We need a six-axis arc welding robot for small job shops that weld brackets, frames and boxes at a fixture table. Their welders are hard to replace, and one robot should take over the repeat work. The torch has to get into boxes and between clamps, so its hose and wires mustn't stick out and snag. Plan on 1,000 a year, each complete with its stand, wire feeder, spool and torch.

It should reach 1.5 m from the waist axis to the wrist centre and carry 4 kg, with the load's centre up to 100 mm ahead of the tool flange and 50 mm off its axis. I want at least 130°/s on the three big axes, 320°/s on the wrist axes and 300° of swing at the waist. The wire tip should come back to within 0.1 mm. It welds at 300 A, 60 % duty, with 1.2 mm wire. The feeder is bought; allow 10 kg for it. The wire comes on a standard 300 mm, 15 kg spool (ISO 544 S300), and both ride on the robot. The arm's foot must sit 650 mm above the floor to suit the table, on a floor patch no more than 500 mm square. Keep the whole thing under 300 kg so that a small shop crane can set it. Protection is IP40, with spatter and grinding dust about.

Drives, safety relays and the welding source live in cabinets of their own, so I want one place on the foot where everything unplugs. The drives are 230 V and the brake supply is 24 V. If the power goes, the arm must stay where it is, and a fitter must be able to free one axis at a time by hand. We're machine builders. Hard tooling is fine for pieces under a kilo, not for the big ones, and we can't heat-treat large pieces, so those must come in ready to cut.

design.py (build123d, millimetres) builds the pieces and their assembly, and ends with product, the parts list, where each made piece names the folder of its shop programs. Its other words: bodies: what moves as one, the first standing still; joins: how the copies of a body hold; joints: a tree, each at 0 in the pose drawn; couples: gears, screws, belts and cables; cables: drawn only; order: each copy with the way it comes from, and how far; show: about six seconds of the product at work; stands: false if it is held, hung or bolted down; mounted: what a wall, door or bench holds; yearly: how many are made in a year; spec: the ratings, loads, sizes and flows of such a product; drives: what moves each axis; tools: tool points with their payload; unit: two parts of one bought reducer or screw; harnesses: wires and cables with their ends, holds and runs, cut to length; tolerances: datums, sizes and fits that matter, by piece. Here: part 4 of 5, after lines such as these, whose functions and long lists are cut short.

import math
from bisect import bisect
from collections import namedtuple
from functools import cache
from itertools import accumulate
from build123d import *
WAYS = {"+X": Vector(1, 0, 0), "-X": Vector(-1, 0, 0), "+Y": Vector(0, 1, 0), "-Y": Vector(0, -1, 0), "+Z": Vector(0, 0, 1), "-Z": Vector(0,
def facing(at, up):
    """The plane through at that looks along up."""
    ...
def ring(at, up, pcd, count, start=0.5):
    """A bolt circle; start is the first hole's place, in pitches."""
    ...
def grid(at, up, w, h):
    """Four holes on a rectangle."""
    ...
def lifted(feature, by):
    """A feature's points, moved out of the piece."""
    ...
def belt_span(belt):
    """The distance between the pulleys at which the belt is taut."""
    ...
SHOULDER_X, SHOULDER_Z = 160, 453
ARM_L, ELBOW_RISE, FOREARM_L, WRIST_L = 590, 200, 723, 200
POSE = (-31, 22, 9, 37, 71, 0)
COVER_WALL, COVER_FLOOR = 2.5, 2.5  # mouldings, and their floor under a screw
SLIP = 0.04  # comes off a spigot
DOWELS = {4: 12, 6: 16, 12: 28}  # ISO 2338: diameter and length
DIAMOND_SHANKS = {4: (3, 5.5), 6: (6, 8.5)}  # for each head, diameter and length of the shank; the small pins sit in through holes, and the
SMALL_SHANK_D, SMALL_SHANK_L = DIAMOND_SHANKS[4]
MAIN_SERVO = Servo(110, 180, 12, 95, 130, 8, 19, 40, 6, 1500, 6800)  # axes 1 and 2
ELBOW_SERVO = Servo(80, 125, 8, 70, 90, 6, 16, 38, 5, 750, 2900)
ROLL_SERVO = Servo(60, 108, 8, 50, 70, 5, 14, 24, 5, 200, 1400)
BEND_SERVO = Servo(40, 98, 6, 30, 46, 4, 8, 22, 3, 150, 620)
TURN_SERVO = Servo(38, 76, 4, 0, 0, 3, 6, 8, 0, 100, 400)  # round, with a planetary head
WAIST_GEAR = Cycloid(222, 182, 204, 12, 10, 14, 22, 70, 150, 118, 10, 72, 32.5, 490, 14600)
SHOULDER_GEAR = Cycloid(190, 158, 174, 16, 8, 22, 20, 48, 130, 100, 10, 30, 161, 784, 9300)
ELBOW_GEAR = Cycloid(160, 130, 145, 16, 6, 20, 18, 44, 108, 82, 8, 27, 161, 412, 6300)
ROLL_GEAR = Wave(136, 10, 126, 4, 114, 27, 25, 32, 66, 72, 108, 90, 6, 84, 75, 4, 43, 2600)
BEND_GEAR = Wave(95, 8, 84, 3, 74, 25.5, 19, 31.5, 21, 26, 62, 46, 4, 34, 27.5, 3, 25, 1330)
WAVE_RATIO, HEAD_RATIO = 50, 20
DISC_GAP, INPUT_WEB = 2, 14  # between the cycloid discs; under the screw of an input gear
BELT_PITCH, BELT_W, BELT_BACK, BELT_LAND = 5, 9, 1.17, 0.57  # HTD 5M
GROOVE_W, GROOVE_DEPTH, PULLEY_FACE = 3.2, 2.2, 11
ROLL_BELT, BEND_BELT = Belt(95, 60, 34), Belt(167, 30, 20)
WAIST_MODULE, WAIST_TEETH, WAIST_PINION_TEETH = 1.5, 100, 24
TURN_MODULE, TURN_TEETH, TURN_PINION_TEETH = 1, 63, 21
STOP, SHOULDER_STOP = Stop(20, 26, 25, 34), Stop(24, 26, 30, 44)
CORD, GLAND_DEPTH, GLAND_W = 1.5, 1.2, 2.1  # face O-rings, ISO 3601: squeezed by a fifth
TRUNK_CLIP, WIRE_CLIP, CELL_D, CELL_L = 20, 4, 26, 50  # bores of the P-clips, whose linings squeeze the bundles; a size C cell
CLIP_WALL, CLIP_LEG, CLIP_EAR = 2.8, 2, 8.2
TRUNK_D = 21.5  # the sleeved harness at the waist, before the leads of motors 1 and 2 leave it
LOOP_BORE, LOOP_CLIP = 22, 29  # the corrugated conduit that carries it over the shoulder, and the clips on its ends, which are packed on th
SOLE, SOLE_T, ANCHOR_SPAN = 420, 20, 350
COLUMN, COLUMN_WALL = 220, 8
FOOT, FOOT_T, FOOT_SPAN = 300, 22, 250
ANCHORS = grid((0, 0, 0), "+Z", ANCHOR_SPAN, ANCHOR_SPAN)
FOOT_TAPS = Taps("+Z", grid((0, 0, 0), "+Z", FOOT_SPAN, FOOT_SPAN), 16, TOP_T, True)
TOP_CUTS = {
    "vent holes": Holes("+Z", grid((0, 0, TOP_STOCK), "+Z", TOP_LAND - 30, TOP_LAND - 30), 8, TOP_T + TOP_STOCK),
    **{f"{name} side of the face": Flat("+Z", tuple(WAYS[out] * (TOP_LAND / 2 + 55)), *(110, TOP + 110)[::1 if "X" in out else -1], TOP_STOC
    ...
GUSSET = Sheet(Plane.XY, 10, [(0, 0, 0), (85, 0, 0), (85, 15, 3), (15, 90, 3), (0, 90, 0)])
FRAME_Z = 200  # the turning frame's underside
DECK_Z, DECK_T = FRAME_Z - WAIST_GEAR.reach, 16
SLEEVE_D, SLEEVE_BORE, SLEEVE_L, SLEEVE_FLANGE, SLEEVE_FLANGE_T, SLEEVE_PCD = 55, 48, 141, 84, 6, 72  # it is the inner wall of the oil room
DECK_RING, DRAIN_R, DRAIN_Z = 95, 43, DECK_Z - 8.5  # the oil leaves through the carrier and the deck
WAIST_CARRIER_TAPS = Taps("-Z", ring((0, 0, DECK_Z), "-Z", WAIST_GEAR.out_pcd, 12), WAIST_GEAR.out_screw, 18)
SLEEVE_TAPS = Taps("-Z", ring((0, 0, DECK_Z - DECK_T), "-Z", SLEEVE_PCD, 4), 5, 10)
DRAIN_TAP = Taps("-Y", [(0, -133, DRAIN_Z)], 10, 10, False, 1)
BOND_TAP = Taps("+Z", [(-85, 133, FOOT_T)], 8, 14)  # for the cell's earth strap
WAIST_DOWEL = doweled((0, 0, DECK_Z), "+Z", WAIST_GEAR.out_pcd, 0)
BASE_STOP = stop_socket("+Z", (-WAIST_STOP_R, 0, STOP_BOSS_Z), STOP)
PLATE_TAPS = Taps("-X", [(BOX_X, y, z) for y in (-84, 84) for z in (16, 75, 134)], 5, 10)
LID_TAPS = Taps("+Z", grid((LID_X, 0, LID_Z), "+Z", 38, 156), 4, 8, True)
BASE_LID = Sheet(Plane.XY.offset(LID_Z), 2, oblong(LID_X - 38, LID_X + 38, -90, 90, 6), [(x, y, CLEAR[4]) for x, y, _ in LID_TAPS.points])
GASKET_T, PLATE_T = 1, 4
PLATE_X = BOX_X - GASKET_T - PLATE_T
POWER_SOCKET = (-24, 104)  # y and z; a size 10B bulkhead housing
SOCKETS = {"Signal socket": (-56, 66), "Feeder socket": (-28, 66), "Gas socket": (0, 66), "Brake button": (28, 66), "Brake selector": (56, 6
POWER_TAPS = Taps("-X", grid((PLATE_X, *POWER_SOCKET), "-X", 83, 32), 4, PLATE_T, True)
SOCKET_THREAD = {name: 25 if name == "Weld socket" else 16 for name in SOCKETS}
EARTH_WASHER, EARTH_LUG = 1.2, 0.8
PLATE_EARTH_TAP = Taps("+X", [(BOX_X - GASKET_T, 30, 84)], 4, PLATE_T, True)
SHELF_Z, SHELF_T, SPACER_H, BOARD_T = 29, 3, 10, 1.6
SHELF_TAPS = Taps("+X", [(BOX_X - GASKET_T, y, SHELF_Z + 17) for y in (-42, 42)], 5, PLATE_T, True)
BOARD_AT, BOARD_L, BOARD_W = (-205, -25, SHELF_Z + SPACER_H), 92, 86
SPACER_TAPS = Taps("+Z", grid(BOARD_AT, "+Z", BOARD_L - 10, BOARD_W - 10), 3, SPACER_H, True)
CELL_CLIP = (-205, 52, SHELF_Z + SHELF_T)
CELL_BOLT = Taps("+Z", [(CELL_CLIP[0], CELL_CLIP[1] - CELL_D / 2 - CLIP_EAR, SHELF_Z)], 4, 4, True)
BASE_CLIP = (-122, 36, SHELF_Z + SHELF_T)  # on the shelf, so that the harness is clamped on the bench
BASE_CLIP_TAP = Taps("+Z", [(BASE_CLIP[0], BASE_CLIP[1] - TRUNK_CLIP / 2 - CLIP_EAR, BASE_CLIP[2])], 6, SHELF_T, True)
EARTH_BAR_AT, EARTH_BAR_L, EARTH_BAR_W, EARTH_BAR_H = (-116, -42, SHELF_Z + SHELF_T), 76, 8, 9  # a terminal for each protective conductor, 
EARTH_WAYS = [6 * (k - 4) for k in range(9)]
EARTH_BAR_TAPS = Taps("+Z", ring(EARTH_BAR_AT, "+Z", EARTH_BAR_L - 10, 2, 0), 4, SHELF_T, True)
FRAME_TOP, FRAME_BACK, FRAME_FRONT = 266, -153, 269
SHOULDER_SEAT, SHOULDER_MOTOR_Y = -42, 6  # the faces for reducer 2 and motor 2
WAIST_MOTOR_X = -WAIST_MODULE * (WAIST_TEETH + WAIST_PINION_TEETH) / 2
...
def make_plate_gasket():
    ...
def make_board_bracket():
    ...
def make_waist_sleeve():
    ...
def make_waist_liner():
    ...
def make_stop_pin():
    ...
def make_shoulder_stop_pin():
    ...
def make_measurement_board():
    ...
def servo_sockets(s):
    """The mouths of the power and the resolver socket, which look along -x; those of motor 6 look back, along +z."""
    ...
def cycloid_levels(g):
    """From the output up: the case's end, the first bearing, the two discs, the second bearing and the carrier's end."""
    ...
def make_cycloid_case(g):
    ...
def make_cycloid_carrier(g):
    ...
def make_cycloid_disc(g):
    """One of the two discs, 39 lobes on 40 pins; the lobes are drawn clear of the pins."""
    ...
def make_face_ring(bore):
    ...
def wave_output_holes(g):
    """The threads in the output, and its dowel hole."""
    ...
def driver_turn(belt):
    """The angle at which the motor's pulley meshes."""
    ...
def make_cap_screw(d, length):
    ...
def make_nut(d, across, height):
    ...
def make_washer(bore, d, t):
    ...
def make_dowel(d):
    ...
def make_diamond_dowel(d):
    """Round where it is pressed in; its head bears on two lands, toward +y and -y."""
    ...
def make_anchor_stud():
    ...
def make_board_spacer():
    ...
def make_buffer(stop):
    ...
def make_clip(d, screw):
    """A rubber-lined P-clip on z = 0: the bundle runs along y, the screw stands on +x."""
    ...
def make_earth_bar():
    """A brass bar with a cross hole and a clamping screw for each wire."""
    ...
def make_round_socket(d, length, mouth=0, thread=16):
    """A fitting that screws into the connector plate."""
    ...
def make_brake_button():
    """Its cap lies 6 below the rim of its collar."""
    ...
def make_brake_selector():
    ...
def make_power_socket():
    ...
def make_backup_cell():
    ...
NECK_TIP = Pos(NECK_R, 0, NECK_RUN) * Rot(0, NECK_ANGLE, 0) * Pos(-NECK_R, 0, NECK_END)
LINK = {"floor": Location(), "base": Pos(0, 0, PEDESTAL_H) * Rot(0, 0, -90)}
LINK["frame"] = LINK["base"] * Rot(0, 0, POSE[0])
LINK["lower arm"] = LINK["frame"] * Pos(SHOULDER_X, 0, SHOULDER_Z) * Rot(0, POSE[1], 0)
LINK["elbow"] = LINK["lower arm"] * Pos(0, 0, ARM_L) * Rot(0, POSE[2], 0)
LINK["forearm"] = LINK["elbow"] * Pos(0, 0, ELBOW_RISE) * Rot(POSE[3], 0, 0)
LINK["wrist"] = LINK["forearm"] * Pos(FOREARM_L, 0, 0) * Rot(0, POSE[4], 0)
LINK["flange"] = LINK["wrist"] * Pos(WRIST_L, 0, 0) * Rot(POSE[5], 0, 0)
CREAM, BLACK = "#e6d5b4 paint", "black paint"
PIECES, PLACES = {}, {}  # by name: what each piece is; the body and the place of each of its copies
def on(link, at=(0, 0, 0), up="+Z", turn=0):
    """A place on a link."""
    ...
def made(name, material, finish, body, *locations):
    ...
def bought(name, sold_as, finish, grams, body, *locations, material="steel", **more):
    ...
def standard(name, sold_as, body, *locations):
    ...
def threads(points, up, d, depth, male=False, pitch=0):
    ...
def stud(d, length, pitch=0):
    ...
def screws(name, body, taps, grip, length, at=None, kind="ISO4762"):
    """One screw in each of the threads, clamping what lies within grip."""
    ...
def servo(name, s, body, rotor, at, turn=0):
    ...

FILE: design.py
def cycloid(name, g, case, carrier, at):
    sold_as = f"cycloidal reducer {g.od} mm, {g.ratio} to 1, {g.rated} N m, with main bearings and seals"
    end, first, low, middle, high, _ = cycloid_levels(g)
    bought(f"{name} case", sold_as, CREAM, 0.37 * g.grams, case, at)
    bought(f"{name} carrier", sold_as, "bright steel", 0.36 * g.grams, carrier, at, threads=threads(ring((0, 0, -g.reach), "+Z", g.out_pcd, 12), "-Z", g.out_screw, 18))
    bought(f"{name} disc", sold_as, "ground steel", 0.075 * g.grams, carrier, at * Pos(0, 0, low), at * Pos(0, 0, middle + DISC_GAP / 2) * Rot(0, 0, 180))
    bought(f"{name} bearing", sold_as, "ground steel", 0.022 * g.grams, case, at * Pos(0, 0, first), at * Pos(0, 0, high))
    bought(f"{name} seal", sold_as, "black rubber", 0.003 * g.grams, case, at * Pos(0, 0, end), material="rubber NBR")
    bought(f"{name} O-ring", sold_as, "black rubber", 2, case, at, material="rubber NBR")
    return sold_as


def strain_wave(name, g, housing, output, shaft, at, turn):
    sold_as = f"strain wave reducer, hollow unit, {WAVE_RATIO} to 1, {g.rated} N m, bore {g.bore}, with crossed roller bearing"
    bought(f"{name} housing", sold_as, "grey steel", 0.5 * g.grams, housing, at)
    bought(f"{name} output", sold_as, "bright steel", 0.3 * g.grams, output, at, threads=threads(wave_output_holes(g)[0], "+Z", g.out_screw, 14))
    bought(f"{name} input", sold_as, "bright steel", 0.18 * g.grams, shaft, at * Rot(0, 0, turn), threads=threads(lifted(INPUT_TAPS[g], g.in_z), "-Z", g.in_screw, 7))


def turn_with(name, by):
    PLACES[name] = [(body, at * Rot(0, 0, by)) for body, at in PLACES[name]]


def clip(body, at, tap, up, size, name):
    seat = LINK[body] * Plane(at, Vector(tap) - Vector(at), WAYS[up]).location
    bought(name, f"P-clip {size} mm, rubber-lined steel", "zinc steel", size, body, seat)
    return seat * Pos(0, 0, size / 2 + CLIP_WALL)


def oil_plugs(body, *tapped):
    bought("Oil plug", "screw plug DIN908 M10x1 with sealing ring", "zinc steel", 7, body, *[on(body, p, taps.up) for taps in tapped for p in taps.points], threads=stud(10, 8, 1))


def face_ring(name, bore, body, at):
    bought(name, f"O-ring {bore} x {CORD}, nbr", "black rubber", 0.007 * bore, body, at, material="rubber NBR")


def stop_pins(body, sockets, stop=STOP, sleeved=True):
    pin, buffer = ("Stop pin", "Buffer") if stop is STOP else ("Shoulder stop pin", "Shoulder buffer")
    places = [on(body, socket.at, socket.up) for socket in sockets]
    made(pin, "alloy steel 42CrMo4", "blackened steel", body, *places)
    if sleeved:
        bought(buffer, f"polyurethane rubber spring {stop.buffer} x {stop.d} x {stop.high}, 90 Shore A", "black rubber", (stop.buffer ** 2 - stop.d ** 2) * stop.high / 1060, body,
               *[at * Pos(0, 0, stop.sunk) for at in places], material="rubber")


DOWELLED = []  # each dowel, and the copy that it is pressed into


def dowels(name, body, copy, holes):
    for p in holes.points:
        standard(name, f"ISO2338 {holes.d}x{DOWELS[holes.d]}", body, on(body, p, holes.up) * Pos(0, 0, -holes.depth))
        DOWELLED.append([f"{name}-{len(PLACES[name])}", copy, "press"])


def diamond_pin(d):
    return f"diamond locating pin, {DOWELS[d]} long, hardened and ground, shank {DIAMOND_SHANKS[d][0]} p6, head {d} f7"


def flange_dowel(body, copy, hole):
    """Its lands lie along the bolt circle."""
    bought("Flange dowel", diamond_pin(hole.d), "ground steel", 2.9, body, on(body, hole.points[0], hole.up) * Pos(0, 0, -hole.depth))
    DOWELLED.append([f"Flange dowel-{len(PLACES['Flange dowel'])}", copy, "press"])


def earth_screw(body, tap, length):
    bought("Earth washer", "serrated contact washer M4", "zinc steel", 0.4, body, *[on(body, p, tap.up) for p in tap.points])
    screws(f"{body.split()[-1].title()} earth screw", body, tap, EARTH_WASHER + EARTH_LUG, length)


# pedestal
STEEL, PEDESTAL_PAINT = "mild steel S235", "#4d3b3a paint"
made("Sole plate", STEEL, PEDESTAL_PAINT, "base", LINK["floor"])
made("Column", STEEL, PEDESTAL_PAINT, "base", Pos(0, 0, SOLE_T))
made("Gusset", STEEL, PEDESTAL_PAINT, "base", *[Rot(0, 0, 90 * k) * Pos(COLUMN / 2, GUSSET.t / 2, SOLE_T) * Rot(90, 0, 0) for k in range(4)])
made("Top plate", STEEL, PEDESTAL_PAINT, "base")
dowels("Foot dowel", "base", "Top plate-1", TOP_CUTS["dowel holes"])
bought("Anchor stud", "floor anchor M16, the end above the floor", "zinc steel", 130, "base", *[Pos(p) for p in ANCHORS], threads=threads([(0, 0, 85)], "+Z", 16, 85, True))
standard("Anchor washer", "ISO7089 M16", "base", *[Pos(x, y, SOLE_T) for x, y, _ in ANCHORS])
standard("Anchor nut", "ISO4032 M16", "base", *[Pos(x, y, SOLE_T + 3) for x, y, _ in ANCHORS])

# base
made("Base", "ductile iron", CREAM, "base")
standard("Foot washer", "ISO7089 M16", "base", *[on("base", p) for p in lifted(FOOT_TAPS, FOOT_T)])
screws("Foot screw", "base", FOOT_TAPS, FOOT_T + 3, 50)
standard("Bonding washer", "ISO7089 M8", "base", on("base", BOND_TAP.points[0]))
screws("Bonding screw", "base", BOND_TAP, WASHERS[8][2], 12)
flange_dowel("base", "Base-1", WAIST_DOWEL)
face_ring("Deck O-ring", DECK_RING, "base", on("base", (0, 0, DECK_Z)))
face_ring("Sleeve O-ring", SLEEVE_D, "base", on("base", (0, 0, DECK_Z - DECK_T), "-Z"))
made("Waist sleeve", "steel C45", "nickel", "base", on("base", (0, 0, DECK_Z - DECK_T)))
screws("Sleeve screw", "base", SLEEVE_TAPS, SLEEVE_FLANGE_T, 14)
made("Waist liner", "acetal (POM)", "black plastic", "base", on("base", (0, 0, DECK_Z - DECK_T)))
stop_pins("base", [BASE_STOP])
made("Base lid", "steel DC01", CREAM, "base")
screws("Lid screw", "base", LID_TAPS, BASE_LID.t, 8)
made("Plate gasket", "rubber NBR", "black rubber", "base")
made("Connector plate", STEEL, "zinc steel", "base")
screws("Plate screw", "base", PLATE_TAPS, GASKET_T + PLATE_T, 12)
bought("Power socket", "heavy-duty bulkhead socket, size 10B, modular, 250 V: 6 contacts of 40 A, 25 of 10 A, leading earth contact", "grey paint", 190, "base", on("base", (PLATE_X, *POWER_SOCKET), "-X"), material="aluminium")
screws("Socket screw", "base", POWER_TAPS, 4, 8)
for socket, sold_as, finish in (("Signal socket", "circular panel socket M12, 4 contacts", "nickel"), ("Feeder socket", "circular panel socket M17, 8 contacts", "nickel"),
                                ("Gas socket", "bulkhead push-in fitting, 5 mm", "brass"), ("Brake button", "panel push button 24 V 5 A, momentary, sunk in a guard collar", "black plastic"),
                                ("Brake selector", "key switch 24 V 2 A, one pole, off and six ways, break before make, key free at off only", "nickel"),
                                ("Weld socket", "insulated welding panel socket, 13 mm pin, 95 mm2", "black plastic")):
    bought(socket, sold_as, finish, 110 if socket == "Weld socket" else 30, "base", on("base", (PLATE_X, *SOCKETS[socket]), "-X"), material="brass",
           threads=stud(SOCKET_THREAD[socket], 12, 1.5))
earth_screw("base", PLATE_EARTH_TAP, 6)
made("Board bracket", "steel DC01", "zinc steel", "base")
screws("Shelf screw", "base", SHELF_TAPS, SHELF_T, 8)
bought("Earth bar", f"earth terminal bar, brass, {len(EARTH_WAYS)} ways, 0.5 to 6 mm2", "brass", 38, "base", on("base", EARTH_BAR_AT), material="brass")
screws("Earth bar screw", "base", EARTH_BAR_TAPS, EARTH_BAR_H, 12)
standard("Board spacer", f"STANDOFF M3x{SPACER_H}", "base", *[on("base", p) for p in lifted(SPACER_TAPS, -SPACER_H)])
made("Measurement board", "FR4", "green", "base", on("base", BOARD_AT))
screws("Board screw", "base", SPACER_TAPS, BOARD_T, 8)
CELL = clip("base", CELL_CLIP, lifted(CELL_BOLT, SHELF_T)[0], "+Z", CELL_D, "Cell clip") * Rot(90, 0, 0)
bought("Backup cell", "lithium thionyl chloride cell 3.6 V, size C, with lead", "#5a3d8f plastic", 50, "base", CELL)
screws("Cell screw", "base", CELL_BOLT, SHELF_T + CLIP_LEG, 10)
standard("Cell nut", "ISO4032 M4", "base", on("base", CELL_BOLT.points[0], "-Z"))

# axis 1
WAIST = on("frame", (0, 0, FRAME_Z))
MOTOR_1 = on("frame", (WAIST_MOTOR_X, 0, FRAME_TOP), "+Z", -90)
PINION_TURN = 180 / WAIST_PINION_TEETH
PINION = MOTOR_1 * Rot(0, 0, PINION_TURN) * Pos(0, 0, -MAIN_SERVO.reach)
bought("Waist reducer input", cycloid("Waist reducer", WAIST_GEAR, "frame", "base", WAIST), "bright steel", 800, "waist input", WAIST,
       threads=threads(lifted(WHEEL_TAPS, WHEEL_Z - FRAME_Z), "+Z", 5, 11))
made("Waist wheel", "case-hardening steel 16MnCr5", "ground steel", "waist input", on("frame", (0, 0, WHEEL_Z)))
screws("Wheel screw", "waist input", WHEEL_TAPS, WHEEL_W - WHEEL_SINK, 16, on("frame", (0, 0, WHEEL_Z)))
bought("Waist seal", f"rotary shaft seal {SLEEVE_D} x {SEAL_OD} x {SEAL_W}, type A, nbr", "black rubber", 30, "frame", on("frame", (0, 0, SEAL_Z + SEAL_W), "-Z"), material="rubber NBR")
made("Turning frame", "cast iron", CREAM, "frame")
made("Waist bush", "acetal (POM)", "black plastic", "frame", on("frame", (0, 0, WAIST_BUSH_Z)))
bought("Waist boot", f"push-in membrane grommet for a {WAIST_BUSH_BORE} mm bore, pierced for {TRUNK_D} mm", "black rubber", 5, "frame", on("frame", (0, 0, WAIST_BUSH_Z + WAIST_BUSH_H)),
       material="rubber", flexible=True)
screws("Waist case screw", "frame", WAIST_CASE_TAPS, WAIST_GEAR.flange, 40)
screws("Waist carrier screw", "base", WAIST_CARRIER_TAPS, DECK_T, 30)
face_ring("Main motor O-ring", MAIN_SERVO.spigot, "frame", MOTOR_1)
servo("Main motor", MAIN_SERVO, "frame", "rotor 1", MOTOR_1, PINION_TURN)
made("Waist pinion", "case-hardening steel 16MnCr5", "ground steel", "rotor 1", PINION)
bought("Pinion washer", "shaft end washer 6.6 x 26 x 2", "zinc steel", 8, "rotor 1", PINION * Pos(0, 0, -2))
screws("Pinion screw", "rotor 1", SHAFT_END_TAP, 2, 16, PINION)
screws("Main motor screw", "frame", WAIST_MOTOR_TAPS, MAIN_SERVO.flange, 25)
stop_pins("frame", [WAIST_STOP], sleeved=False)
flange_dowel("frame", "Turning frame-1", WAIST_CASE_DOWEL)
made("Rating plate", "aluminium 5052-H32", "#3c4250 paint", "frame", on("frame", RATING_AT, "+X"))
screws("Rating screw", "frame", RATING_TAPS, RATING_PLATE.t, 6, kind="ISO7380")

# axis 2
SHOULDER = on("frame", (SHOULDER_X, SHOULDER_SEAT, SHOULDER_Z), "+Y")
MOTOR_2 = on("frame", (SHOULDER_X, SHOULDER_MOTOR_Y, SHOULDER_Z), "+Y")
bought("Shoulder reducer input", cycloid("Shoulder reducer", SHOULDER_GEAR, "frame", "lower arm", SHOULDER), "bright steel", 200, "rotor 2", SHOULDER)
screws("Shoulder case screw", "frame", SHOULDER_CASE_TAPS, SHOULDER_GEAR.flange, 35)
face_ring("Main motor O-ring", MAIN_SERVO.spigot, "frame", MOTOR_2)
servo("Main motor", MAIN_SERVO, "frame", "rotor 2", MOTOR_2)
screws("Input gear screw", "rotor 2", SHAFT_END_TAP, MAIN_SERVO.reach + INPUT_WEB, 25, MOTOR_2)
screws("Main motor screw", "frame", SHOULDER_MOTOR_TAPS, MAIN_SERVO.flange, 25)
stop_pins("frame", SHOULDER_STOPS, SHOULDER_STOP)
flange_dowel("frame", "Turning frame-1", SHOULDER_CASE_DOWEL)
oil_plugs("frame", *WAIST_PLUG_TAPS, SHOULDER_PLUG_TAPS)
made("Lower arm", "aluminium A356", CREAM, "lower arm")
earth_screw("lower arm", ARM_EARTH_TAP, 8)
for hub_name, hub in HUBS.items():
    standard(f"{hub_name.title()} carrier washer", f"ISO7089 M{hub.gear.out_screw}", "lower arm", *[on("lower arm", p, "-Y") for p in lifted(CARRIER_TAPS[hub_name], HUB_GRIP)])
    screws(f"{hub_name.title()} carrier screw", "lower arm", CARRIER_TAPS[hub_name], HUB_GRIP + WASHERS[hub.gear.out_screw][2], 35)
    face_ring("Hub O-ring", HUB_RING, "lower arm", on("lower arm", (0, hub.face, hub.z), "+Y"))
    flange_dowel("lower arm", "Lower arm-1", ARM_DOWELS[hub_name])
    made("Cable shield", "ABS", CREAM, "lower arm", on("lower arm", (0, hub.pad, hub.z), "-Y", 90 - 90 * hub.way))
    screws("Shield screw", "lower arm", SHIELD_TAPS[hub_name], COVER_FLOOR, 10)

# axis 3
ELBOW = on("elbow", (0, ELBOW_SEAT, 0), "+Y")
MOTOR_3 = on("elbow", (0, ELBOW_MOTOR_Y, 0), "+Y", 180)
made("Elbow housing", "aluminium A356", CREAM, "elbow")
bought("Elbow reducer input", cycloid("Elbow reducer", ELBOW_GEAR, "elbow", "lower arm", ELBOW), "bright steel", 150, "rotor 3", ELBOW * Rot(0, 0, 180))
screws("Elbow case screw", "elbow", ELBOW_CASE_TAPS, ELBOW_GEAR.flange, 30)
face_ring("Elbow motor O-ring", ELBOW_SERVO.spigot, "elbow", MOTOR_3)
servo("Elbow motor", ELBOW_SERVO, "elbow", "rotor 3", MOTOR_3)
screws("Input gear screw", "rotor 3", SHAFT_END_TAP, ELBOW_SERVO.reach + INPUT_WEB, 25, MOTOR_3)
screws("Elbow motor screw", "elbow", ELBOW_MOTOR_TAPS, ELBOW_SERVO.flange, 20)
stop_pins("elbow", ELBOW_STOPS)
flange_dowel("elbow", "Elbow housing-1", ELBOW_CASE_DOWEL)
oil_plugs("elbow", ELBOW_PLUG_TAPS)
oil_plugs("lower arm", *ARM_PLUG_TAPS.values())
oil_plugs("base", DRAIN_TAP)
made("Elbow cover", "ABS", CREAM, "elbow", on("elbow", (0, ELBOW_FACE, 0), "+Y"))
screws("Elbow cover screw", "elbow", ELBOW_COVER_TAPS, COVER_FLOOR, 10)
GLAND = on("elbow", GLAND_TAP.points[0], "-Y")
bought("Cable gland", "cable gland M25 x 1.5, nylon", "black plastic", 20, "elbow", GLAND, material="PA6", threads=stud(25, 11, 1.5))
for reducer, angle in (("Waist reducer", -POSE[0]), ("Shoulder reducer", POSE[1]), ("Elbow reducer", -POSE[2])):
    turn_with(f"{reducer} carrier", angle)
    turn_with(f"{reducer} disc", angle)

# axis 4
ROLL = on("elbow", (ROLL_SEAT, 0, ELBOW_RISE), "+X")
ROLL_LEAN = math.degrees(math.atan2(ROLL_MOTOR_Z - ELBOW_RISE, ROLL_MOTOR_Y))
ROLL_INPUT = ROLL * Rot(0, 0, ROLL_LEAN) * Pos(0, 0, -ROLL_GEAR.in_z)
MOTOR_4 = on("elbow", (ROLL_MOTOR_X, ROLL_MOTOR_Y, ROLL_MOTOR_Z), "-X", 90)
ROLL_HUB, BEND_HUB = 7, 5.5
ROLL_DRIVER = ROLL_INPUT * Pos(belt_span(ROLL_BELT), 0, -ROLL_PULLEY_WEB - 1 - ROLL_HUB) * Rot(0, 0, driver_turn(ROLL_BELT))
strain_wave("Roll reducer", ROLL_GEAR, "elbow", "forearm", "roll input", ROLL, ROLL_LEAN)
turn_with("Roll reducer output", POSE[3])
screws("Roll case screw", "elbow", ROLL_CASE_TAPS, ROLL_GEAR.flange, 20)
made("Roll pulley", "aluminium 6061-T6", "aluminium", "roll input", ROLL_INPUT)
screws("Roll pulley screw", "roll input", INPUT_TAPS[ROLL_GEAR], PULLEY_GRIP[ROLL_GEAR], 12, ROLL_INPUT)
servo("Roll motor", ROLL_SERVO, "elbow", "rotor 4", MOTOR_4, -90 - ROLL_LEAN - driver_turn(ROLL_BELT))
made("Roll motor bracket", STEEL, "zinc steel", "elbow")
screws("Roll motor screw", "elbow", ROLL_MOTOR_TAPS, ROLL_MOUNT_T, 10)
screws("Roll bracket screw", "elbow", ROLL_MOUNT_TAPS, ROLL_MOUNT_T, 12)
made("Hose liner", "acetal (POM)", "black plastic", "elbow", on("elbow", (LINER_X, 0, ELBOW_RISE), "+X"))
bought("Liner grommet", f"push-in membrane grommet for a {LINER_BORE} mm bore, pierced for {HOSE_D} mm", "black rubber", 4, "elbow", on("elbow", (LINER_X - LINER_COLLAR_T, 0, ELBOW_RISE), "-X"), material="rubber")
made("Roll shaft", "steel C45", "zinc steel", "forearm", on("forearm", (ROOT_X, 0, 0), "-X"))
made("Roll guard", "acetal (POM)", "white plastic", "forearm", on("forearm", (ROOT_X, 0, 0), "-X"))
made("Forearm", "aluminium A356", CREAM, "forearm")
flange_dowel("forearm", "Forearm-1", FOREARM_DOWEL)
screws("Forearm screw", "forearm", FOREARM_TAPS, ROOT_T, 25)
made("Mouth plate", "steel DC01", CREAM, "forearm")

made("Mouth seal", "foam", "black rubber", "forearm")
bought("Mouth grommet", f"rubber grommet for a {GROMMET_HOLE} mm hole, {GROMMET_HOLE} x 24, {MOUTH_PLATE_T} mm panel", "black rubber", 4.2, "forearm", on("forearm", (MOUTH_X, *HOSE_AT), "+X"),
       material="rubber", flexible=True)
screws("Mouth screw", "forearm", MOUTH_TAPS, MOUTH_PLATE_T, 8, kind="ISO7380")

# axis 5
BEND = on("forearm", (FOREARM_L, BEND_SEAT, 0), "-Y")
BEND_LEAN = math.degrees(math.atan2(BEND_MOTOR_Z, BEND_MOTOR_X - FOREARM_L))
BEND_INPUT = BEND * Rot(0, 0, BEND_LEAN) * Pos(0, 0, -BEND_GEAR.in_z)
MOTOR_5 = on("forearm", (BEND_MOTOR_X, BEND_MOTOR_Y, BEND_MOTOR_Z), "-Y")
BEND_DRIVER = BEND_INPUT * Pos(belt_span(BEND_BELT), 0, PULLEY_FACE - BEND_PULLEY_WEB + 1 + BEND_HUB) * Rot(0, 0, driver_turn(BEND_BELT)) * Rot(180, 0, 0)
strain_wave("Bend reducer", BEND_GEAR, "forearm", "wrist", "bend input", BEND, BEND_LEAN)
turn_with("Bend reducer output", -POSE[4])
screws("Bend case screw", "forearm", BEND_CASE_TAPS, BEND_GEAR.flange, 16)
made("Bend pulley", "aluminium 6061-T6", "aluminium", "bend input", BEND_INPUT)
screws("Bend pulley screw", "bend input", INPUT_TAPS[BEND_GEAR], PULLEY_GRIP[BEND_GEAR], 8, BEND_INPUT)
servo("Bend motor", BEND_SERVO, "forearm", "rotor 5", MOTOR_5, BEND_LEAN + driver_turn(BEND_BELT))
made("Bend motor plate", "steel DC01", "zinc steel", "forearm")
screws("Bend motor screw", "forearm", BEND_MOTOR_TAPS, MOUNT_T, 8)
screws("Bend plate screw", "forearm", BEND_MOUNT_TAPS, MOUNT_T, 10)
made("Wire guard", "steel DC01", "zinc steel", "forearm")
screws("Wire guard screw", "forearm", WIRE_GUARD_TAPS, WIRE_GUARD.t, 8, kind="ISO7380")
for axis, belt, s, link, rotor, driven, web, driver, hub in (("Roll", ROLL_BELT, ROLL_SERVO, "elbow", "rotor 4", ROLL_INPUT, ROLL_PULLEY_WEB, ROLL_DRIVER, ROLL_HUB),
                                                             ("Bend", BEND_BELT, BEND_SERVO, "forearm", "rotor 5", BEND_INPUT, BEND_PULLEY_WEB, BEND_DRIVER, BEND_HUB)):
    bought(f"{axis} belt", f"timing belt round-tooth 5 mm, 9 wide, endless, {belt.teeth * BELT_PITCH} long, {belt.teeth} teeth", "black rubber", 0.17 * belt.teeth, link,
           driven * Pos(0, 0, 1 - web), material="rubber", flexible=True)
    bought(f"{axis} motor pulley", f"timing pulley HTD 5M, {belt.driver} teeth, 9 mm belt, bore {s.shaft}, keyway", "aluminium", 0.07 * belt.driver ** 2, rotor, driver,
           material="aluminium", threads=threads([(0, s.shaft / 2 + 7, hub / 2)], "+Y", 3, 7))
    standard("Set screw", "ISO4026 M3x6", rotor, driver * facing((0, s.shaft / 2 + 6, hub / 2), "+Y").location)
made("Forearm cover", "ABS", CREAM, "forearm", on("forearm", (0, SIDE_Y, 0), "+Y"))
made("Belt cover", "ABS", CREAM, "forearm", on("forearm", (0, SIDE_Y, 0), "+Y"))
for taps in (FOREARM_COVER_TAPS, BELT_COVER_TAPS):
    screws("Forearm cover screw", "forearm", taps, COVER_FLOOR, 8)
made("Wrist body", "aluminium A356", CREAM, "wrist")
dowels("Wrist dowel", "wrist", "Wrist body-1", WRIST_DOWEL)
screws("Wrist screw", "wrist", WRIST_TAPS, WRIST_GRIP, 16)
made("Wire tube", "acetal (POM)", "white plastic", "wrist", on("wrist", (0, TUBE_Y + TUBE_COLLAR_T, 0), "+Y"))
made("Pulley guard", "acetal (POM)", "white plastic", "wrist", on("wrist", (0, TUBE_Y + TUBE_COLLAR_T + GUARD_Z, 0), "+Y"))
GRIP = on("wrist", (GRIP_X, (WRIST_IN + TUBE_Y) / 2, 0), "+X")
bought("Wire grip", f"rubber cable sleeve 4 x {CHANNEL_W + 0.8} x {GRIP_L}, slit", "black rubber", 0.5, "wrist", GRIP, material="rubber")
made("Channel lid", "steel DC01", CREAM, "wrist")
screws("Channel lid screw", "wrist", CHANNEL_TAPS, CHANNEL_LID_T, 6, kind="ISO7380")

# axis 6
TOOL = on("flange", up="+X")
MOTOR_6 = on("wrist", (NOSE_X, TURN_Y - MESH_SET, 0), "-X", 180)
HEAD_TURN = -POSE[5] * TURN_TEETH / TURN_PINION_TEETH
servo("Turn motor", TURN_SERVO, "wrist", "rotor 6", MOTOR_6)
bought("Turn motor output", PIECES["Turn motor case"]["bought"], "bright steel", 70, "turn pinion", on("wrist", (NOSE_X, TURN_Y - MESH_SET, 0), "-X", -HEAD_TURN))
screws("Turn motor screw", "wrist", TURN_MOTOR_TAPS, TURN_SERVO.flange, 10)
standard("Mesh screw", "ISO4026 M4x6", "wrist", on("wrist", (MESH_TAP.points[0][0], TURN_Y - MESH_SET + (TURN_SERVO.side - SLIP) / 2 + 6, 0), "+Y"))
made("Spindle pinion", "case-hardening steel 16MnCr5", "ground steel", "turn pinion", on("wrist", (TURN_GEAR_X, TURN_Y - MESH_SET, 0), "+X", HEAD_TURN))
made("Hose bush", "acetal (POM)", "black plastic", "wrist", on("wrist", (NOSE_X - BUSH_SEAT, 0, 0), "+X"))
made("Wrist nose", "aluminium A356", CREAM, "wrist")
screws("Nose screw", "wrist", NOSE_TAPS, WRIST_GRIP, 16)
standard("Nose dowel", "ISO2338 4x12", "wrist", on("wrist", NOSE_DOWELS[0], "+X") * Pos(0, 0, -DOWELS[4] / 2))
bought("Nose diamond pin", diamond_pin(4), "ground steel", 0.7, "wrist", on("wrist", NOSE_DOWELS[1], "+X", 90) * Pos(0, 0, -SMALL_SHANK_L))  # its lands lie square to the line to the round dowel
SPINDLE_BEARINGS = [on("wrist", (BEARING_X + k * BEARING_W, 0, 0), "+X") for k in range(2)]
for race, body in (("outer", "wrist"), ("inner", "flange")):
    bought(f"Bearing {race} ring", f"thin section bearing {BEARING_D} x {BEARING_OD} x {BEARING_W}, angular contact, sealed, matched", "ground steel", 42, body, *SPINDLE_BEARINGS, material="bearing steel")
made("Retainer shim", "stainless steel 304", "bright steel", "wrist")
made("Bearing retainer", "steel C45", "nickel", "wrist", on("wrist", (NOSE_FRONT - RETAINER_NIP, 0, 0), "+X"))
screws("Retainer screw", "wrist", RETAINER_TAPS, RETAINER_GRIP + SHIM_T, 10, kind="ISO7380")
made("Flange spindle", "alloy steel 42CrMo4", "bright steel", "flange", TOOL)
made("Spindle gear", "case-hardening steel 16MnCr5", "ground steel", "flange", TOOL * Pos(0, 0, TURN_GEAR_X - WRIST_L))
screws("Spindle screw", "flange", TURN_GEAR_TAPS, TURN_GEAR_GRIP, 10, TOOL)
made("Wrist cover", "ABS", CREAM, "wrist", on("wrist", (0, WRIST_RIM, 0), "+Y"))
screws("Wrist cover screw", "wrist", WRIST_COVER_TAPS, COVER_FLOOR, 8)

# cable brackets and clips
made("Waist cable bracket", STEEL, "zinc steel", "frame")
screws("Waist bracket screw", "frame", WAIST_GUIDE_TAPS, GUIDE_T, 16)
made("Elbow cable bracket", STEEL, CREAM, "elbow")
screws("Elbow bracket screw", "elbow", ELBOW_GUIDE_TAPS, GUIDE_T, 16)
TRUNK = []
for link, at, tap in (("base", BASE_CLIP, BASE_CLIP_TAP), ("frame", WAIST_CLIP, WAIST_CLIP_TAP), *[("frame", (LOOP_X, LOOP_Y, z), tap) for z, tap in zip(LOOP_Z, LOOP_CLIP_TAPS)],
                      ("lower arm", ARM_CLIP, ARM_CLIP_TAP), ("elbow", ELBOW_CLIP, ELBOW_CLIP_TAP)):
    size, name = (LOOP_CLIP, "Conduit clip") if tap in (LOOP_CLIP_TAPS[1], ARM_CLIP_TAP) else (TRUNK_CLIP, "Trunk clip")
    TRUNK.append((clip(link, at, tap.points[0], tap.up, size, name), f"{name}-{len(PLACES[name])}"))
    screws("Clip screw", link, tap, CLIP_LEG, 8)
TIP_HOLD = clip("forearm", TIP_CLIP, TIP_CLIP_TAP.points[0], "+Y", WIRE_CLIP, "Wire clip")
screws("Wire clip screw", "forearm", TIP_CLIP_TAP, CLIP_LEG, 10)

# welding gear
made("Feeder bracket", STEEL, BLACK, "elbow")
screws("Feeder bracket screw", "elbow", TRAY_TAPS, TRAY_T, 20)
FEEDER = "robot wire feeder, four rolls, 42 V, with gas valve"
bought("Feeder chassis", FEEDER, BLACK, 5900, "elbow", threads=threads(FEEDER_TAPS.points, "-Z", 8, 12) + threads(HOOD_TAPS.points, "-Y", 4, 8))
bought("Feeder hood", FEEDER, CREAM, 900, "elbow")
screws("Hood screw", "elbow", HOOD_TAPS, 4, 10, kind="ISO7380")
made("Feeder insulator", "acetal (POM)", "black plastic", "elbow")
bought("Insulating bush", "insulating shoulder washer for M8, glass epoxy", "black plastic", 1.4, "elbow", *[on("elbow", p, "-Z") for p in lifted(FEEDER_TAPS, INSULATOR_T + TRAY_T)], material="FR4")
screws("Feeder screw", "elbow", FEEDER_TAPS, INSULATOR_T + TRAY_T + COLLAR_T, 20)
made("Spool bracket", STEEL, BLACK, "frame")
screws("Spool bracket screw", "frame", SPOOL_BRACKET_TAPS, SPOOL_T, 20)
SPOOL = on("frame", SPOOL_AT, "+Y")
HOLDER = "holder for a 300 mm wire spool, with braked hub, screw-on lid and conduit outlet"
bought("Spool lid", HOLDER, "black plastic", 900, "frame", SPOOL, material="PP", threads=threads([(0, 0, SPOOL_HUB_END)], "+Z", 16, 24, True))
bought("Spool case", HOLDER, "black plastic", 1900, "frame", SPOOL, material="PP", threads=threads(grid((0, 0, 0), "+Z", 40, 40), "-Z", 8, 16) + threads([(0, 0, SPOOL_HUB_END)], "+Z", 16, 24))
screws("Spool screw", "frame", SPOOL_TAPS, SPOOL_T, 20)
made("Torch mount", "aluminium 6061-T6", "aluminium", "flange", TOOL)
screws("Mount screw", "flange", FLANGE_TAPS, MOUNT_GRIP, 16, TOOL)
bought("Tool dowel", diamond_pin(4), "ground steel", 0.7, "flange", TOOL * Pos(lifted(FLANGE_DOWEL, -SMALL_SHANK_L)[0]) * Rot(0, 0, 360 * FLANGE_DOWEL_TURN))
TORCH = "air-cooled robot welding torch with rotary union, 22 degree neck, 1.2 mm wire"
NECK = TOOL * Pos(0, 0, MOUNT_L + TORCH_BODY[-1][1]) * Rot(0, 0, -90)
NOZZLE = NECK * NECK_TIP
bought("Torch body", TORCH, "black plastic", 520, "flange", TOOL * Pos(0, 0, MOUNT_L), material="PA6-GF30", threads=threads([(0, 0, TORCH_BODY[-1][1])], "+Z", 20, 11, True, 1))
bought("Torch swivel", TORCH, "brass", 260, "wrist", on("wrist", (SWIVEL_X, 0, 0), "+X"), material="brass")
bought("Torch neck", TORCH, "blackened steel", 240, "flange", NECK, material="copper",
       threads=[{"male": True, "d": NECK_D, "pitch": 1, "from": list(NECK_TIP.position), "to": list((NECK_TIP * Pos(0, 0, -12)).position)}])
bought("Neck nut", TORCH, "chrome", 40, "flange", NECK, material="brass", threads=threads([(0, 0, -10)], "-Z", 20, 10, pitch=1))
bought("Gas diffuser", TORCH, "brass", 35, "flange", NOZZLE, material="brass",
       threads=threads([(0, 0, -10)], "-Z", NECK_D, 10, pitch=1) + threads([(0, 0, 14)], "+Z", 18, 16, True, 1.5) + threads([(0, 0, NOZZLE_L - TIP_L)], "+Z", 6, 8))
bought("Contact tip", TORCH, "copper", 10, "flange", NOZZLE * Pos(0, 0, NOZZLE_L - TIP_L), material="copper", threads=stud(6, 6))
bought("Gas nozzle", TORCH, "copper", 80, "flange", NOZZLE, material="copper", threads=threads([(0, 0, 0)], "-Z", 18, 14, pitch=1.5))
screws("Torch screw", "flange", TORCH_TAPS, 7, 14, TOOL)


def spot(frame, at=(0, 0, 0)):
    """A point of a link or a place, in the product's frame."""
    return [round(v, 3) for v in ((LINK[frame] if isinstance(frame, str) else frame) * Pos(at)).position]


def way(frame, up):
    """A direction of a link or a place, in the product's frame."""
    return [round(v, 6) for v in (Vector(spot(frame, tuple((WAYS[up] if isinstance(up, str) else Vector(up).normalized()) * 1e5))) - Vector(spot(frame))) / 1e5]


# ================================================================ wiring
# The controller and the welding source stand in cabinets of their own; all lines end at the base's connector plate.
#   Motors 1 to 6: three phases of 230 V from the cabinet's drives, by the power socket: 6.8, 6.8, 3.4, 1.4, 1.1 and 0.9 A, and 2.6 times that at peak.
#     Motors 1 and 2 (18 A at peak) take its 40 A contacts. Outside the castings all wires lie in closed, spatter-proof sleeves or conduit.
#   Brakes: 24 V, 2.9 A in all, each from a contact of its own on the cabinet's brake relays, which the stop buttons drop together with the drive contactors.
#     To free the arm by hand, the key switch chooses one axis, and the sunk button feeds that brake alone for as long as it is held.
#   Resolvers 1 to 6: three thin twisted pairs each, every pair in a screen of its own, to the measurement board, J1 to J6.
#     Behind each plug a solder sleeve joins the three screens to one drain wire, on pin 7.
#   Board: 24 V, 0.2 A, and RS-485 by the signal socket on J7; 3.6 V from the backup cell on J8.
#   Feeder: 42 V, 2.5 A for its motor, 24 V, 0.3 A for its gas valve and a tacho pair, by the feeder socket.
#   Torch: welding current on eight torsion-stranded cores of 10 mm2, 300 A at 60 % (232 A without end), and shielding gas, by way of the feeder; the work lead returns it.
#   Earth: from the socket's leading contact to the earth bar, and from a terminal of its own to each motor's case, the lower arm and the connector plate. Fuses are in the cabinet.
PHASES = ((6.8, "AWG18"), (6.8, "AWG18"), (3.4, "AWG20"), (1.4, "AWG24"), (1.1, "AWG24"), (0.9, "AWG24"))
BRAKE_AMPS = (0.8, 0.8, 0.4, 0.3, 0.3, 0.3)
PAIRS = ("white", "brown", "green", "yellow", "grey", "pink")
ARM_PAIR, WRIST_PAIR = ("2x0.08", 1.5), ("2x0.03", 1)
WELD_CORES, WELD_AMPS = 8, 232
RESOLVER_SOCKETS = [(x, y) for x in (-34, -20) for y in (-18, 2, 22)]
INSIDE_X, WIRE_Y = PLATE_X + 12, BEND_MOTOR_Y - 2.6


def resolver_nets(axis):
    return f"EXC{(axis + 1) // 2}", "GND", f"SIN{axis}", "GND", f"COS{axis}", "GND"


def end(copy, by, frame, at, out, row="+Y", **more):
    return {"on": copy, "by": by, "at": spot(frame, at), "out": way(frame, out), "row": way(frame, row), **more}


def socket_end(name, by, **more):
    return end(f"{name}-1", by, "base", (INSIDE_X, *SOCKETS[name]), "+X", **more)


def port_end(port, by, **more):
    return end("Feeder chassis-1", by, "elbow", (FEEDER_FRONT + 12, *FEEDER_PORTS[port]), "+X", **more)


def motor_ends(axis, copy, s, at, plugs, out="-X", **more):
    return {f"{kind} {axis}": end(copy, by, at, mouth, out, fitted_in_place=True, keyed="by the lead's length and label", **more)
            for kind, by, mouth in zip(("motor", "resolver"), plugs, servo_sockets(s))}


def earth_ways(first, last):
    """Some of the earth bar's terminals, side by side."""
    x, y, z = EARTH_BAR_AT
    mouths = {str(pin): (x + EARTH_WAYS[pin - 1], y + EARTH_BAR_W / 2, z + EARTH_BAR_H / 2) for pin in range(first, last + 1)}
    middle = (Vector(mouths[str(first)]) + Vector(mouths[str(last)])) / 2
    return end("Earth bar-1", "ferrule", "base", tuple(middle), "+Y", "+X", pins={pin: spot("base", p) for pin, p in mouths.items()})


def hold(frame, at, along, **by):
    return {**by, "at": spot(frame, at), "along": way(frame, along)}


def via(frame, *points):
    return [spot(frame, p) for p in points]


def terminals(frame, at, count=WELD_CORES):
    """Terminals round a socket's axis."""
    return {str(pin): spot(frame, p) for pin, p in enumerate(ring(at, "+X", 11, count), 1)}


def braided(*stations):
    return {"via": list(stations), "cover": "braid"}


def sleeved(*stations):
    return {"via": list(stations), "cover": "sleeve"}


def inline_plugs(out, mate):
    """The halves of the two pairs at which the wrist's leads part from the arm's."""
    return {name: {"by": by, "body": "forearm", "at": spot("forearm", at), "out": way("forearm", out), "row": way("forearm", "+Z"), "mates": f"{mate}.{name}", "fitted_in_place": True}
            for name, by, at in (("wrist power", "Micro-Fit 2x3", (PLUG_X, WIRE_Y, PLUG_Z - 6)), ("wrist signal", "PicoBlade 7", (PLUG_X, WIRE_Y, PLUG_Z + 6)))}


def motor_wires(axis, sources, target):
    """A motor's phases, earth and brake."""
    (amps, size), brake = PHASES[axis - 1], BRAKE_AMPS[axis - 1]
    lines = [(f"U{axis}", size, "brown", amps), (f"V{axis}", size, "black", amps), (f"W{axis}", size, "grey", amps), ("PE", size if axis < 3 else "AWG20", "green-yellow", 0),
             (f"BRAKE{axis}", "AWG24", "red", brake), ("BRAKE_0V", "AWG24", "blue", brake)]
    return [[net, source, f"{target}.{pin}", f"{gauge} PTFE flex {colour}", amps] for pin, ((net, gauge, colour, amps), source) in enumerate(zip(lines, sources), 1)]

def axis_wires(axis):
    """From the connector plate; the brake's line is looped through its lug on the key switch."""
    u, v, w, brake, zero = (f"power.{5 * axis - 5 + pin}" for pin in range(1, 6))
    return [[f"BRAKE{axis}", brake, f"selector.{axis}", "AWG24 PTFE red", BRAKE_AMPS[axis - 1]],
            *motor_wires(axis, (u, v, w, f"motor earths.{axis + 2}", f"selector.{axis}", zero), f"motor {axis}" if axis < 6 else "wrist power")]


def resolver_pairs(axis, source, target, pair=ARM_PAIR):
    kind, d = pair
    cores = [[net, str(pin), str(pin), colour, 0.04] for pin, (net, colour) in enumerate(zip(resolver_nets(axis), PAIRS), 1)] + [["SHIELD", "7", "7", "drain", 0]]
    return [{"kind": f"{kind} screened twisted-pair PTFE robot cable", "d": d, "from": source, "to": target, "cores": part} for part in (cores[:2], cores[2:4], cores[4:])]


POWER_PINS = {str(k + 1): spot("base", (INSIDE_X, POWER_SOCKET[0] + 8 * (k // 5 - 3), POWER_SOCKET[1] + 6 * (k % 5 - 2))) for k in range(32)}  # the last is the leading earth
FEEDER_CORES = (("FEED+", 2.5), ("FEED-", 2.5), ("VALVE", 0.3), ("VALVE_0V", 0.3), ("TACHO", 0.02), ("TACHO_0V", 0.02))
ARM_HARNESS = {
    "name": "Arm", "after": "@connector plate",
    "ends": {
        "power": end("Power socket-1", "ferrule", "base", (INSIDE_X, *POWER_SOCKET), "+X", pins=POWER_PINS),
        "plate earth": end("Base earth screw-1", "ring M4", "base", lifted(PLATE_EARTH_TAP, EARTH_WASHER)[0], (0, -1, 4), "+X"),
        "earth in": earth_ways(1, 2), "motor earths": earth_ways(3, len(EARTH_WAYS)),
        "arm earth": end("Arm earth screw-1", "ring M4", "lower arm", lifted(ARM_EARTH_TAP, EARTH_WASHER)[0], "+Z"),
        "button": socket_end("Brake button", "solder", pitch=5),
        "selector": socket_end("Brake selector", "solder", pins=terminals("base", (INSIDE_X, *SOCKETS["Brake selector"]), 7)),
        "weld in": socket_end("Weld socket", "screw", pins=terminals("base", (INSIDE_X, *SOCKETS["Weld socket"]))),
        "gas in": socket_end("Gas socket", "fitting"), "control in": socket_end("Feeder socket", "solder", pitch=2),
        **{f"board {axis}": {"board": "Measurement board-1", "ref": f"J{axis}", "keyed": "by label", "after": "Socket screw-1"} for axis in range(1, 7)},
        **motor_ends(1, "Main motor case-1", MAIN_SERVO, MOTOR_1, ("M17 7", "M12 8"), exit=way("frame", "-Z")),
        **motor_ends(2, "Main motor case-2", MAIN_SERVO, MOTOR_2, ("M17 7", "M12 8")),
        **motor_ends(3, "Elbow motor case-1", ELBOW_SERVO, MOTOR_3, ("Mini-Fit 2x3", "JST PH 7")),
        **motor_ends(4, "Roll motor case-1", ROLL_SERVO, MOTOR_4, ("Micro-Fit 2x3", "JST PH 7")),
        **motor_ends(5, "Bend motor case-1", BEND_SERVO, MOTOR_5, ("Micro-Fit 2x3", "JST PH 7")),
        **inline_plugs("-X", "Wrist"),
        "weld out": port_end("weld", "screw", pins=terminals("elbow", (FEEDER_FRONT + 12, *FEEDER_PORTS["weld"]))),
        "gas out": port_end("gas", "fitting"), "control out": port_end("control", "M17 7", fitted_in_place=True),
    },
    "holds": {
        **{f"clip {k}": hold(at, (0, 0, 0), "+Y", by=copy) for k, (at, copy) in enumerate(TRUNK, 1)},
        "frame fan": hold("frame", (8, 45, 375), "+Y"),
        "gland": hold(GLAND, (0, 0, 10), "+Z", by="Cable gland-1"),
        "elbow fan": hold("elbow", (96, 12, 140), "+Y"),
        "roll tie": hold("elbow", (ROLL_MOTOR_X - 3.5, 57, 136), "+Z", tie="Roll motor bracket-1"),
        "bend tie": hold("forearm", (326.5, 38, -32), "+Y", tie="Bend motor plate-1"),
        "plug tie": hold("forearm", (338, WIRE_Y, PLUG_Z), "+X", tie="Bend motor plate-1"),
    },
    "runs": [
        {"via": ["power", 165, "clip 1"], "cover": "ties"}, ["power", 160, "earth in"], ["earth in", 185, "plate earth"], ["clip 5", 76, "arm earth"],
        *[[name, length, "clip 1"] for name, length in (("weld in", 155), ("gas in", 150), ("control in", 160), ("button", 165), ("selector", 150), ("motor earths", 85))],
        *[[f"board {axis}", length, "clip 1"] for axis, length in enumerate((175, 180, 165, 155, 155, 170), 1)],
        # The trunk hangs clear of the base's floor, rises in a quarter circle into the liner's bell, and twists over its whole length between the clips.
        sleeved("clip 1", 462, *via("base", (-60, 26, 48), (-14, 8, 90), (0, 0, 160), (0, 0, 265)), *via("frame", (0, -24, 338)), "clip 2"),
        sleeved("clip 2", 220, *via("frame", (24, -112, 360), (42, -85, 358), (26, -45, 362), (14, 0, 368)), "frame fan"),
        sleeved("frame fan", 150, "motor 1"), sleeved("frame fan", 125, "resolver 1"), sleeved("frame fan", 155, "motor 2"), sleeved("frame fan", 140, "resolver 2"),
        sleeved("clip 2", 230, *via("frame", (-55, -146, 358)), "clip 3"),
        sleeved("clip 3", 200, *via("frame", (LOOP_X - 68, -148, 292)), "clip 4"),
        {"via": ["clip 4", 684, *via("frame", (-20, -151, 275)), *via("lower arm", (0, -150, 0), (0, -146, 110)), "clip 5"], "cover": f"conduit {LOOP_BORE}"},
        sleeved("clip 5", 534, *via("lower arm", (-8, -128, 420), (-8, -137, 520), (10, -141, 620)), "clip 6"),
        sleeved("clip 6", 216, *via("elbow", (58, -137, 228), (88, -115, 170)), "gland"),
        sleeved("clip 6", 256, *via("elbow", (8, -112, 236), (-45, -45, 180)), "weld out"),
        sleeved("clip 6", 296, *via("elbow", (15, -112, 224), (-15, -50, 160), (-60, 10, 140)), "gas out"),
        sleeved("clip 6", 920, *via("elbow", (18, -118, 224), (-10, -65, 175), (-50, -10, 125), (-78, 62, 98), (-130, 105, 40), (-138, 110, -20), (-90, 130, -45), (-45, 152, 0), (-15, 135, 85),
                                    (-30, 90, 135)), "control out"),
        ["gland", 66, "elbow fan"],
        braided("elbow fan", 50, "motor 4"), ["elbow fan", 108, "resolver 4"],
        braided("elbow fan", 220, *via("elbow", (98, 70, 132), (98, 85, 60)), "motor 3"), ["elbow fan", 225, *via("elbow", (88, 70, 132), (80, 88, 60)), "resolver 3"],
        braided("elbow fan", 95, "roll tie"),
        sleeved("roll tie", 288, *via("elbow", (140, 30, 168), (165, 16, 183)), *via("forearm", (230, 2, -23), (295, 2, -30)), "bend tie"),  # it winds round the liner, inside the roll guard
        braided("bend tie", 49, "motor 5"), ["bend tie", 73, "resolver 5"], braided("bend tie", 86, "plug tie"), ["plug tie", 32, "wrist power"], ["plug tie", 38, "wrist signal"],
    ],
    "wires": [*[wire for axis in range(1, 7) for wire in axis_wires(axis)],
              ["RELEASE_24V", "power.31", "button.1", "AWG24 PTFE orange", max(BRAKE_AMPS)], ["RELEASE", "button.2", "selector.7", "AWG24 PTFE orange", max(BRAKE_AMPS)],
              ["PE", "power.32", "earth in.1", "2.5 mm2 flex green-yellow", 0], ["PE", "earth in.2", "plate earth.1", "2.5 mm2 flex green-yellow", 0],
              ["PE", "motor earths.9", "arm earth.1", "AWG18 PTFE green-yellow", 0],
              *[[net, f"control in.{pin}", f"control out.{pin}", f"AWG22 PTFE {colour}", amps] for pin, ((net, amps), colour) in enumerate(zip(FEEDER_CORES, PAIRS), 1)],
              *[["WELD", f"weld in.{pin}", f"weld out.{pin}", "10 mm2 PTFE flex black", round(WELD_AMPS / WELD_CORES, 1)] for pin in range(1, WELD_CORES + 1)]],
    "cables": [*[pair for axis in range(1, 7) for pair in resolver_pairs(axis, f"board {axis}", f"resolver {axis}" if axis < 6 else "wrist signal")],
               {"kind": "black PU hose 5x3", "d": 5, "from": "gas in", "to": "gas out"}],
}
HARNESSES = [
    ARM_HARNESS,
    # A link of its own, plugged at both ends. None of its wires or pairs bears less than 2,000 degrees of twist a metre.
    {"name": "Wrist", "after": "Wire grip-1",
     "ends": {**inline_plugs("+X", "Arm"), **motor_ends(6, "Turn motor case-1", TURN_SERVO, MOTOR_6, ("Nano-Fit 2x3", "PicoBlade 7"), "+Z", row="+X")},
     "holds": {**{f"guard tie {k}": hold("forearm", (x, WIRE_Y, z), "+X", tie="Wire guard-1", after="Wire guard-1") for k, (x, z) in enumerate(GUARD_TIES, 1)},
               "tip clip": hold(TIP_HOLD, (0, 0, 0), "+Y", by="Wire clip-1"), "grip": hold(GRIP, (0, 0, 0), "+Z", by="Wire grip-1")},
     "runs": [["wrist power", 30, "guard tie 1"], ["wrist signal", 36, "guard tie 1"], braided("guard tie 1", 101, "guard tie 2", 135, "tip clip"),
              braided("tip clip", 192, *via("forearm", (690, 98, 0), (712, 99, 0), (FOREARM_L + 3, 75, 0), (FOREARM_L, 36, 0)), "grip"),
              ["grip", 56, "motor 6"], ["grip", 60, "resolver 6"]],
     "wires": motor_wires(6, [f"wrist power.{pin}" for pin in range(1, 7)], "motor 6"), "cables": resolver_pairs(6, "wrist signal", "resolver 6", WRIST_PAIR)},
    {"name": "Board link", "after": "Socket screw-1",
     "ends": {"socket": socket_end("Signal socket", "solder", pitch=2.5), "board": {"board": "Measurement board-1", "ref": "J7"}},
     "runs": [{"via": ["socket", 45, "board"], "cover": "twisted"}],
     "wires": [[net, f"socket.{pin}", f"board.{pin}", f"AWG24 {colour}", 0.05] for pin, (net, colour) in enumerate(zip(("+24V", "GND", "BUS_A", "BUS_B"), ("brown", "blue", "white", "black")), 1)]},
    {"name": "Cell lead", "after": "Socket screw-1",
     "ends": {"cell": end("Backup cell-1", "lead", "base", (CELL_CLIP[0] + CELL_L / 2, CELL_CLIP[1], CELL_CLIP[2] + 22), "+X", pitch=2), "board": {"board": "Measurement board-1", "ref": "J8"}},
     "runs": [{"via": ["cell", 55, "board"], "cover": "twisted"}],
     "wires": [["CELL", "cell.1", "board.1", "AWG26 red", 0.01], ["GND", "cell.2", "board.2", "AWG26 black", 0.01]]},
    {"name": "Torch hose", "after": "Mouth screw-1",
     "ends": {"feeder": end("Feeder chassis-1", "fitting", "elbow", (FEEDER_FRONT + TORCH_PLUG_L, 0, ELBOW_RISE), "+X"),
              "torch": end("Torch swivel-1", "fitting", "wrist", (SWIVEL_X, 0, 0), "-X")},
     # It bows away from the prong, so that it rolls past the wrist when that folds upward.
     "runs": [["feeder", 910, *via("forearm", (130, 0, 0), (280, 0, 2), (MOUTH_X - 3, *HOSE_AT), (470, -15, 25), (580, -22, 45), (680, -20, 52)), *via("wrist", (10, -10, 35)), "torch"]],
     "cables": [{"kind": "black torch hose with power braid and wire liner", "d": HOSE_D, "from": "feeder", "to": "torch"}]},
    {"name": "Gas link", "after": "Hood screw-1",
     "ends": {"valve": end("Feeder hood-1", "fitting", "elbow", (FEEDER_FRONT - 17, 102.5, 241.5), "+X"),
              "plug": end("Feeder chassis-1", "fitting", "elbow", (FEEDER_FRONT + 70, 20, ELBOW_RISE + 11.5), (0, 20, 11.5), "+X")},
     "runs": [["valve", 140, "plug"]],
     "cables": [{"kind": "black PU hose 8x5", "d": 8, "from": "valve", "to": "plug"}]},
]
CONDUIT = {"d": 11, "finish": "#d8233a plastic",
           "through": [["elbow", spot("elbow", (FEEDER_FRONT - FEEDER_L - 24, 0, ELBOW_RISE)), way("elbow", "-X")], ["frame", spot(SPOOL, SPOOL_OUTLET), way(SPOOL, "+Y")]]}


def every(name, piece):
    """The copies of a piece, each in its place."""
    return [at * piece for _, at in PLACES[name]]


if __name__ == "__main__":
    assembly = Compound(children=[
        *every("Sole plate", make_sole_plate()),  # Sole plate
        *every("Column", make_column()),  # Column
        *every("Gusset", make_gusset()),  # Gusset
        *every("Top plate", make_top_plate()),  # Top plate
        *every("Foot dowel", make_dowel(12)),  # Foot dowel
        *every("Anchor stud", make_anchor_stud()),  # Anchor stud
        *every("Anchor washer", make_washer(*WASHERS[16])),  # Anchor washer
        *every("Anchor nut", make_nut(16, 24, 14.8)),  # Anchor nut
        *every("Base", make_base()),  # Base
        *every("Foot washer", make_washer(*WASHERS[16])),  # Foot washer
        *every("Foot screw", make_cap_screw(16, 50)),  # Foot screw
        *every("Bonding washer", make_washer(*WASHERS[8])),  # Bonding washer
        *every("Bonding screw", make_cap_screw(8, 12)),  # Bonding screw
        *every("Flange dowel", make_diamond_dowel(6)),  # Flange dowel
        *every("Deck O-ring", make_face_ring(DECK_RING)),  # Deck O-ring
        *every("Sleeve O-ring", make_face_ring(SLEEVE_D)),  # Sleeve O-ring
        *every("Waist sleeve", make_waist_sleeve()),  # Waist sleeve
        *every("Sleeve screw", make_cap_screw(5, 14)),  # Sleeve screw
        *every("Waist liner", make_waist_liner()),  # Waist liner
        *every("Stop pin", make_stop_pin()),  # Stop pin
        *every("Buffer", make_buffer(STOP)),  # Buffer
        *every("Shoulder stop pin", make_shoulder_stop_pin()),  # Shoulder stop pin
        *every("Shoulder buffer", make_buffer(SHOULDER_STOP)),  # Shoulder buffer
        *every("Base lid", make_base_lid()),  # Base lid
        *every("Lid screw", make_cap_screw(4, 8)),  # Lid screw
        *every("Plate gasket", make_plate_gasket()),  # Plate gasket
        *every("Connector plate", make_connector_plate()),  # Connector plate
        *every("Plate screw", make_cap_screw(5, 12)),  # Plate screw
        *every("Power socket", make_power_socket()),  # Power socket
        *every("Socket screw", make_cap_screw(4, 8)),  # Socket screw
        *every("Signal socket", make_round_socket(12, 14, 9)),  # Signal socket
        *every("Feeder socket", make_round_socket(17, 20, 13)),  # Feeder socket
        *every("Gas socket", make_round_socket(12, 16, 5)),  # Gas socket
        *every("Brake button", make_brake_button()),  # Brake button
        *every("Brake selector", make_brake_selector()),  # Brake selector
        *every("Weld socket", make_round_socket(30, 24, 13, 25)),  # Weld socket
        *every("Earth washer", make_washer(4.3, 8, EARTH_WASHER)),  # Earth washer
        *every("Base earth screw", make_cap_screw(4, 6)),  # Base earth screw
        *every("Board bracket", make_board_bracket()),  # Board bracket
        *every("Shelf screw", make_cap_screw(5, 8)),  # Shelf screw
        *every("Earth bar", make_earth_bar()),  # Earth bar
        *every("Earth bar screw", make_cap_screw(4, 12)),  # Earth bar screw
        *every("Board spacer", make_board_spacer()),  # Board spacer
        *every("Measurement board", make_measurement_board()),  # Measurement board
        *every("Board screw", make_cap_screw(3, 8)),  # Board screw
        *every("Cell clip", make_clip(CELL_D, 4)),  # Cell clip
        *every("Backup cell", make_backup_cell()),  # Backup cell
        *every("Cell screw", make_cap_screw(4, 10)),  # Cell screw
        *every("Cell nut", make_nut(4, 7, 3.2)),  # Cell nut
        *every("Waist reducer case", make_cycloid_case(WAIST_GEAR)),  # Waist reducer case
        *every("Waist reducer carrier", make_cycloid_carrier(WAIST_GEAR)),  # Waist reducer carrier
        *every("Waist reducer disc", make_cycloid_disc(WAIST_GEAR)),  # Waist reducer disc
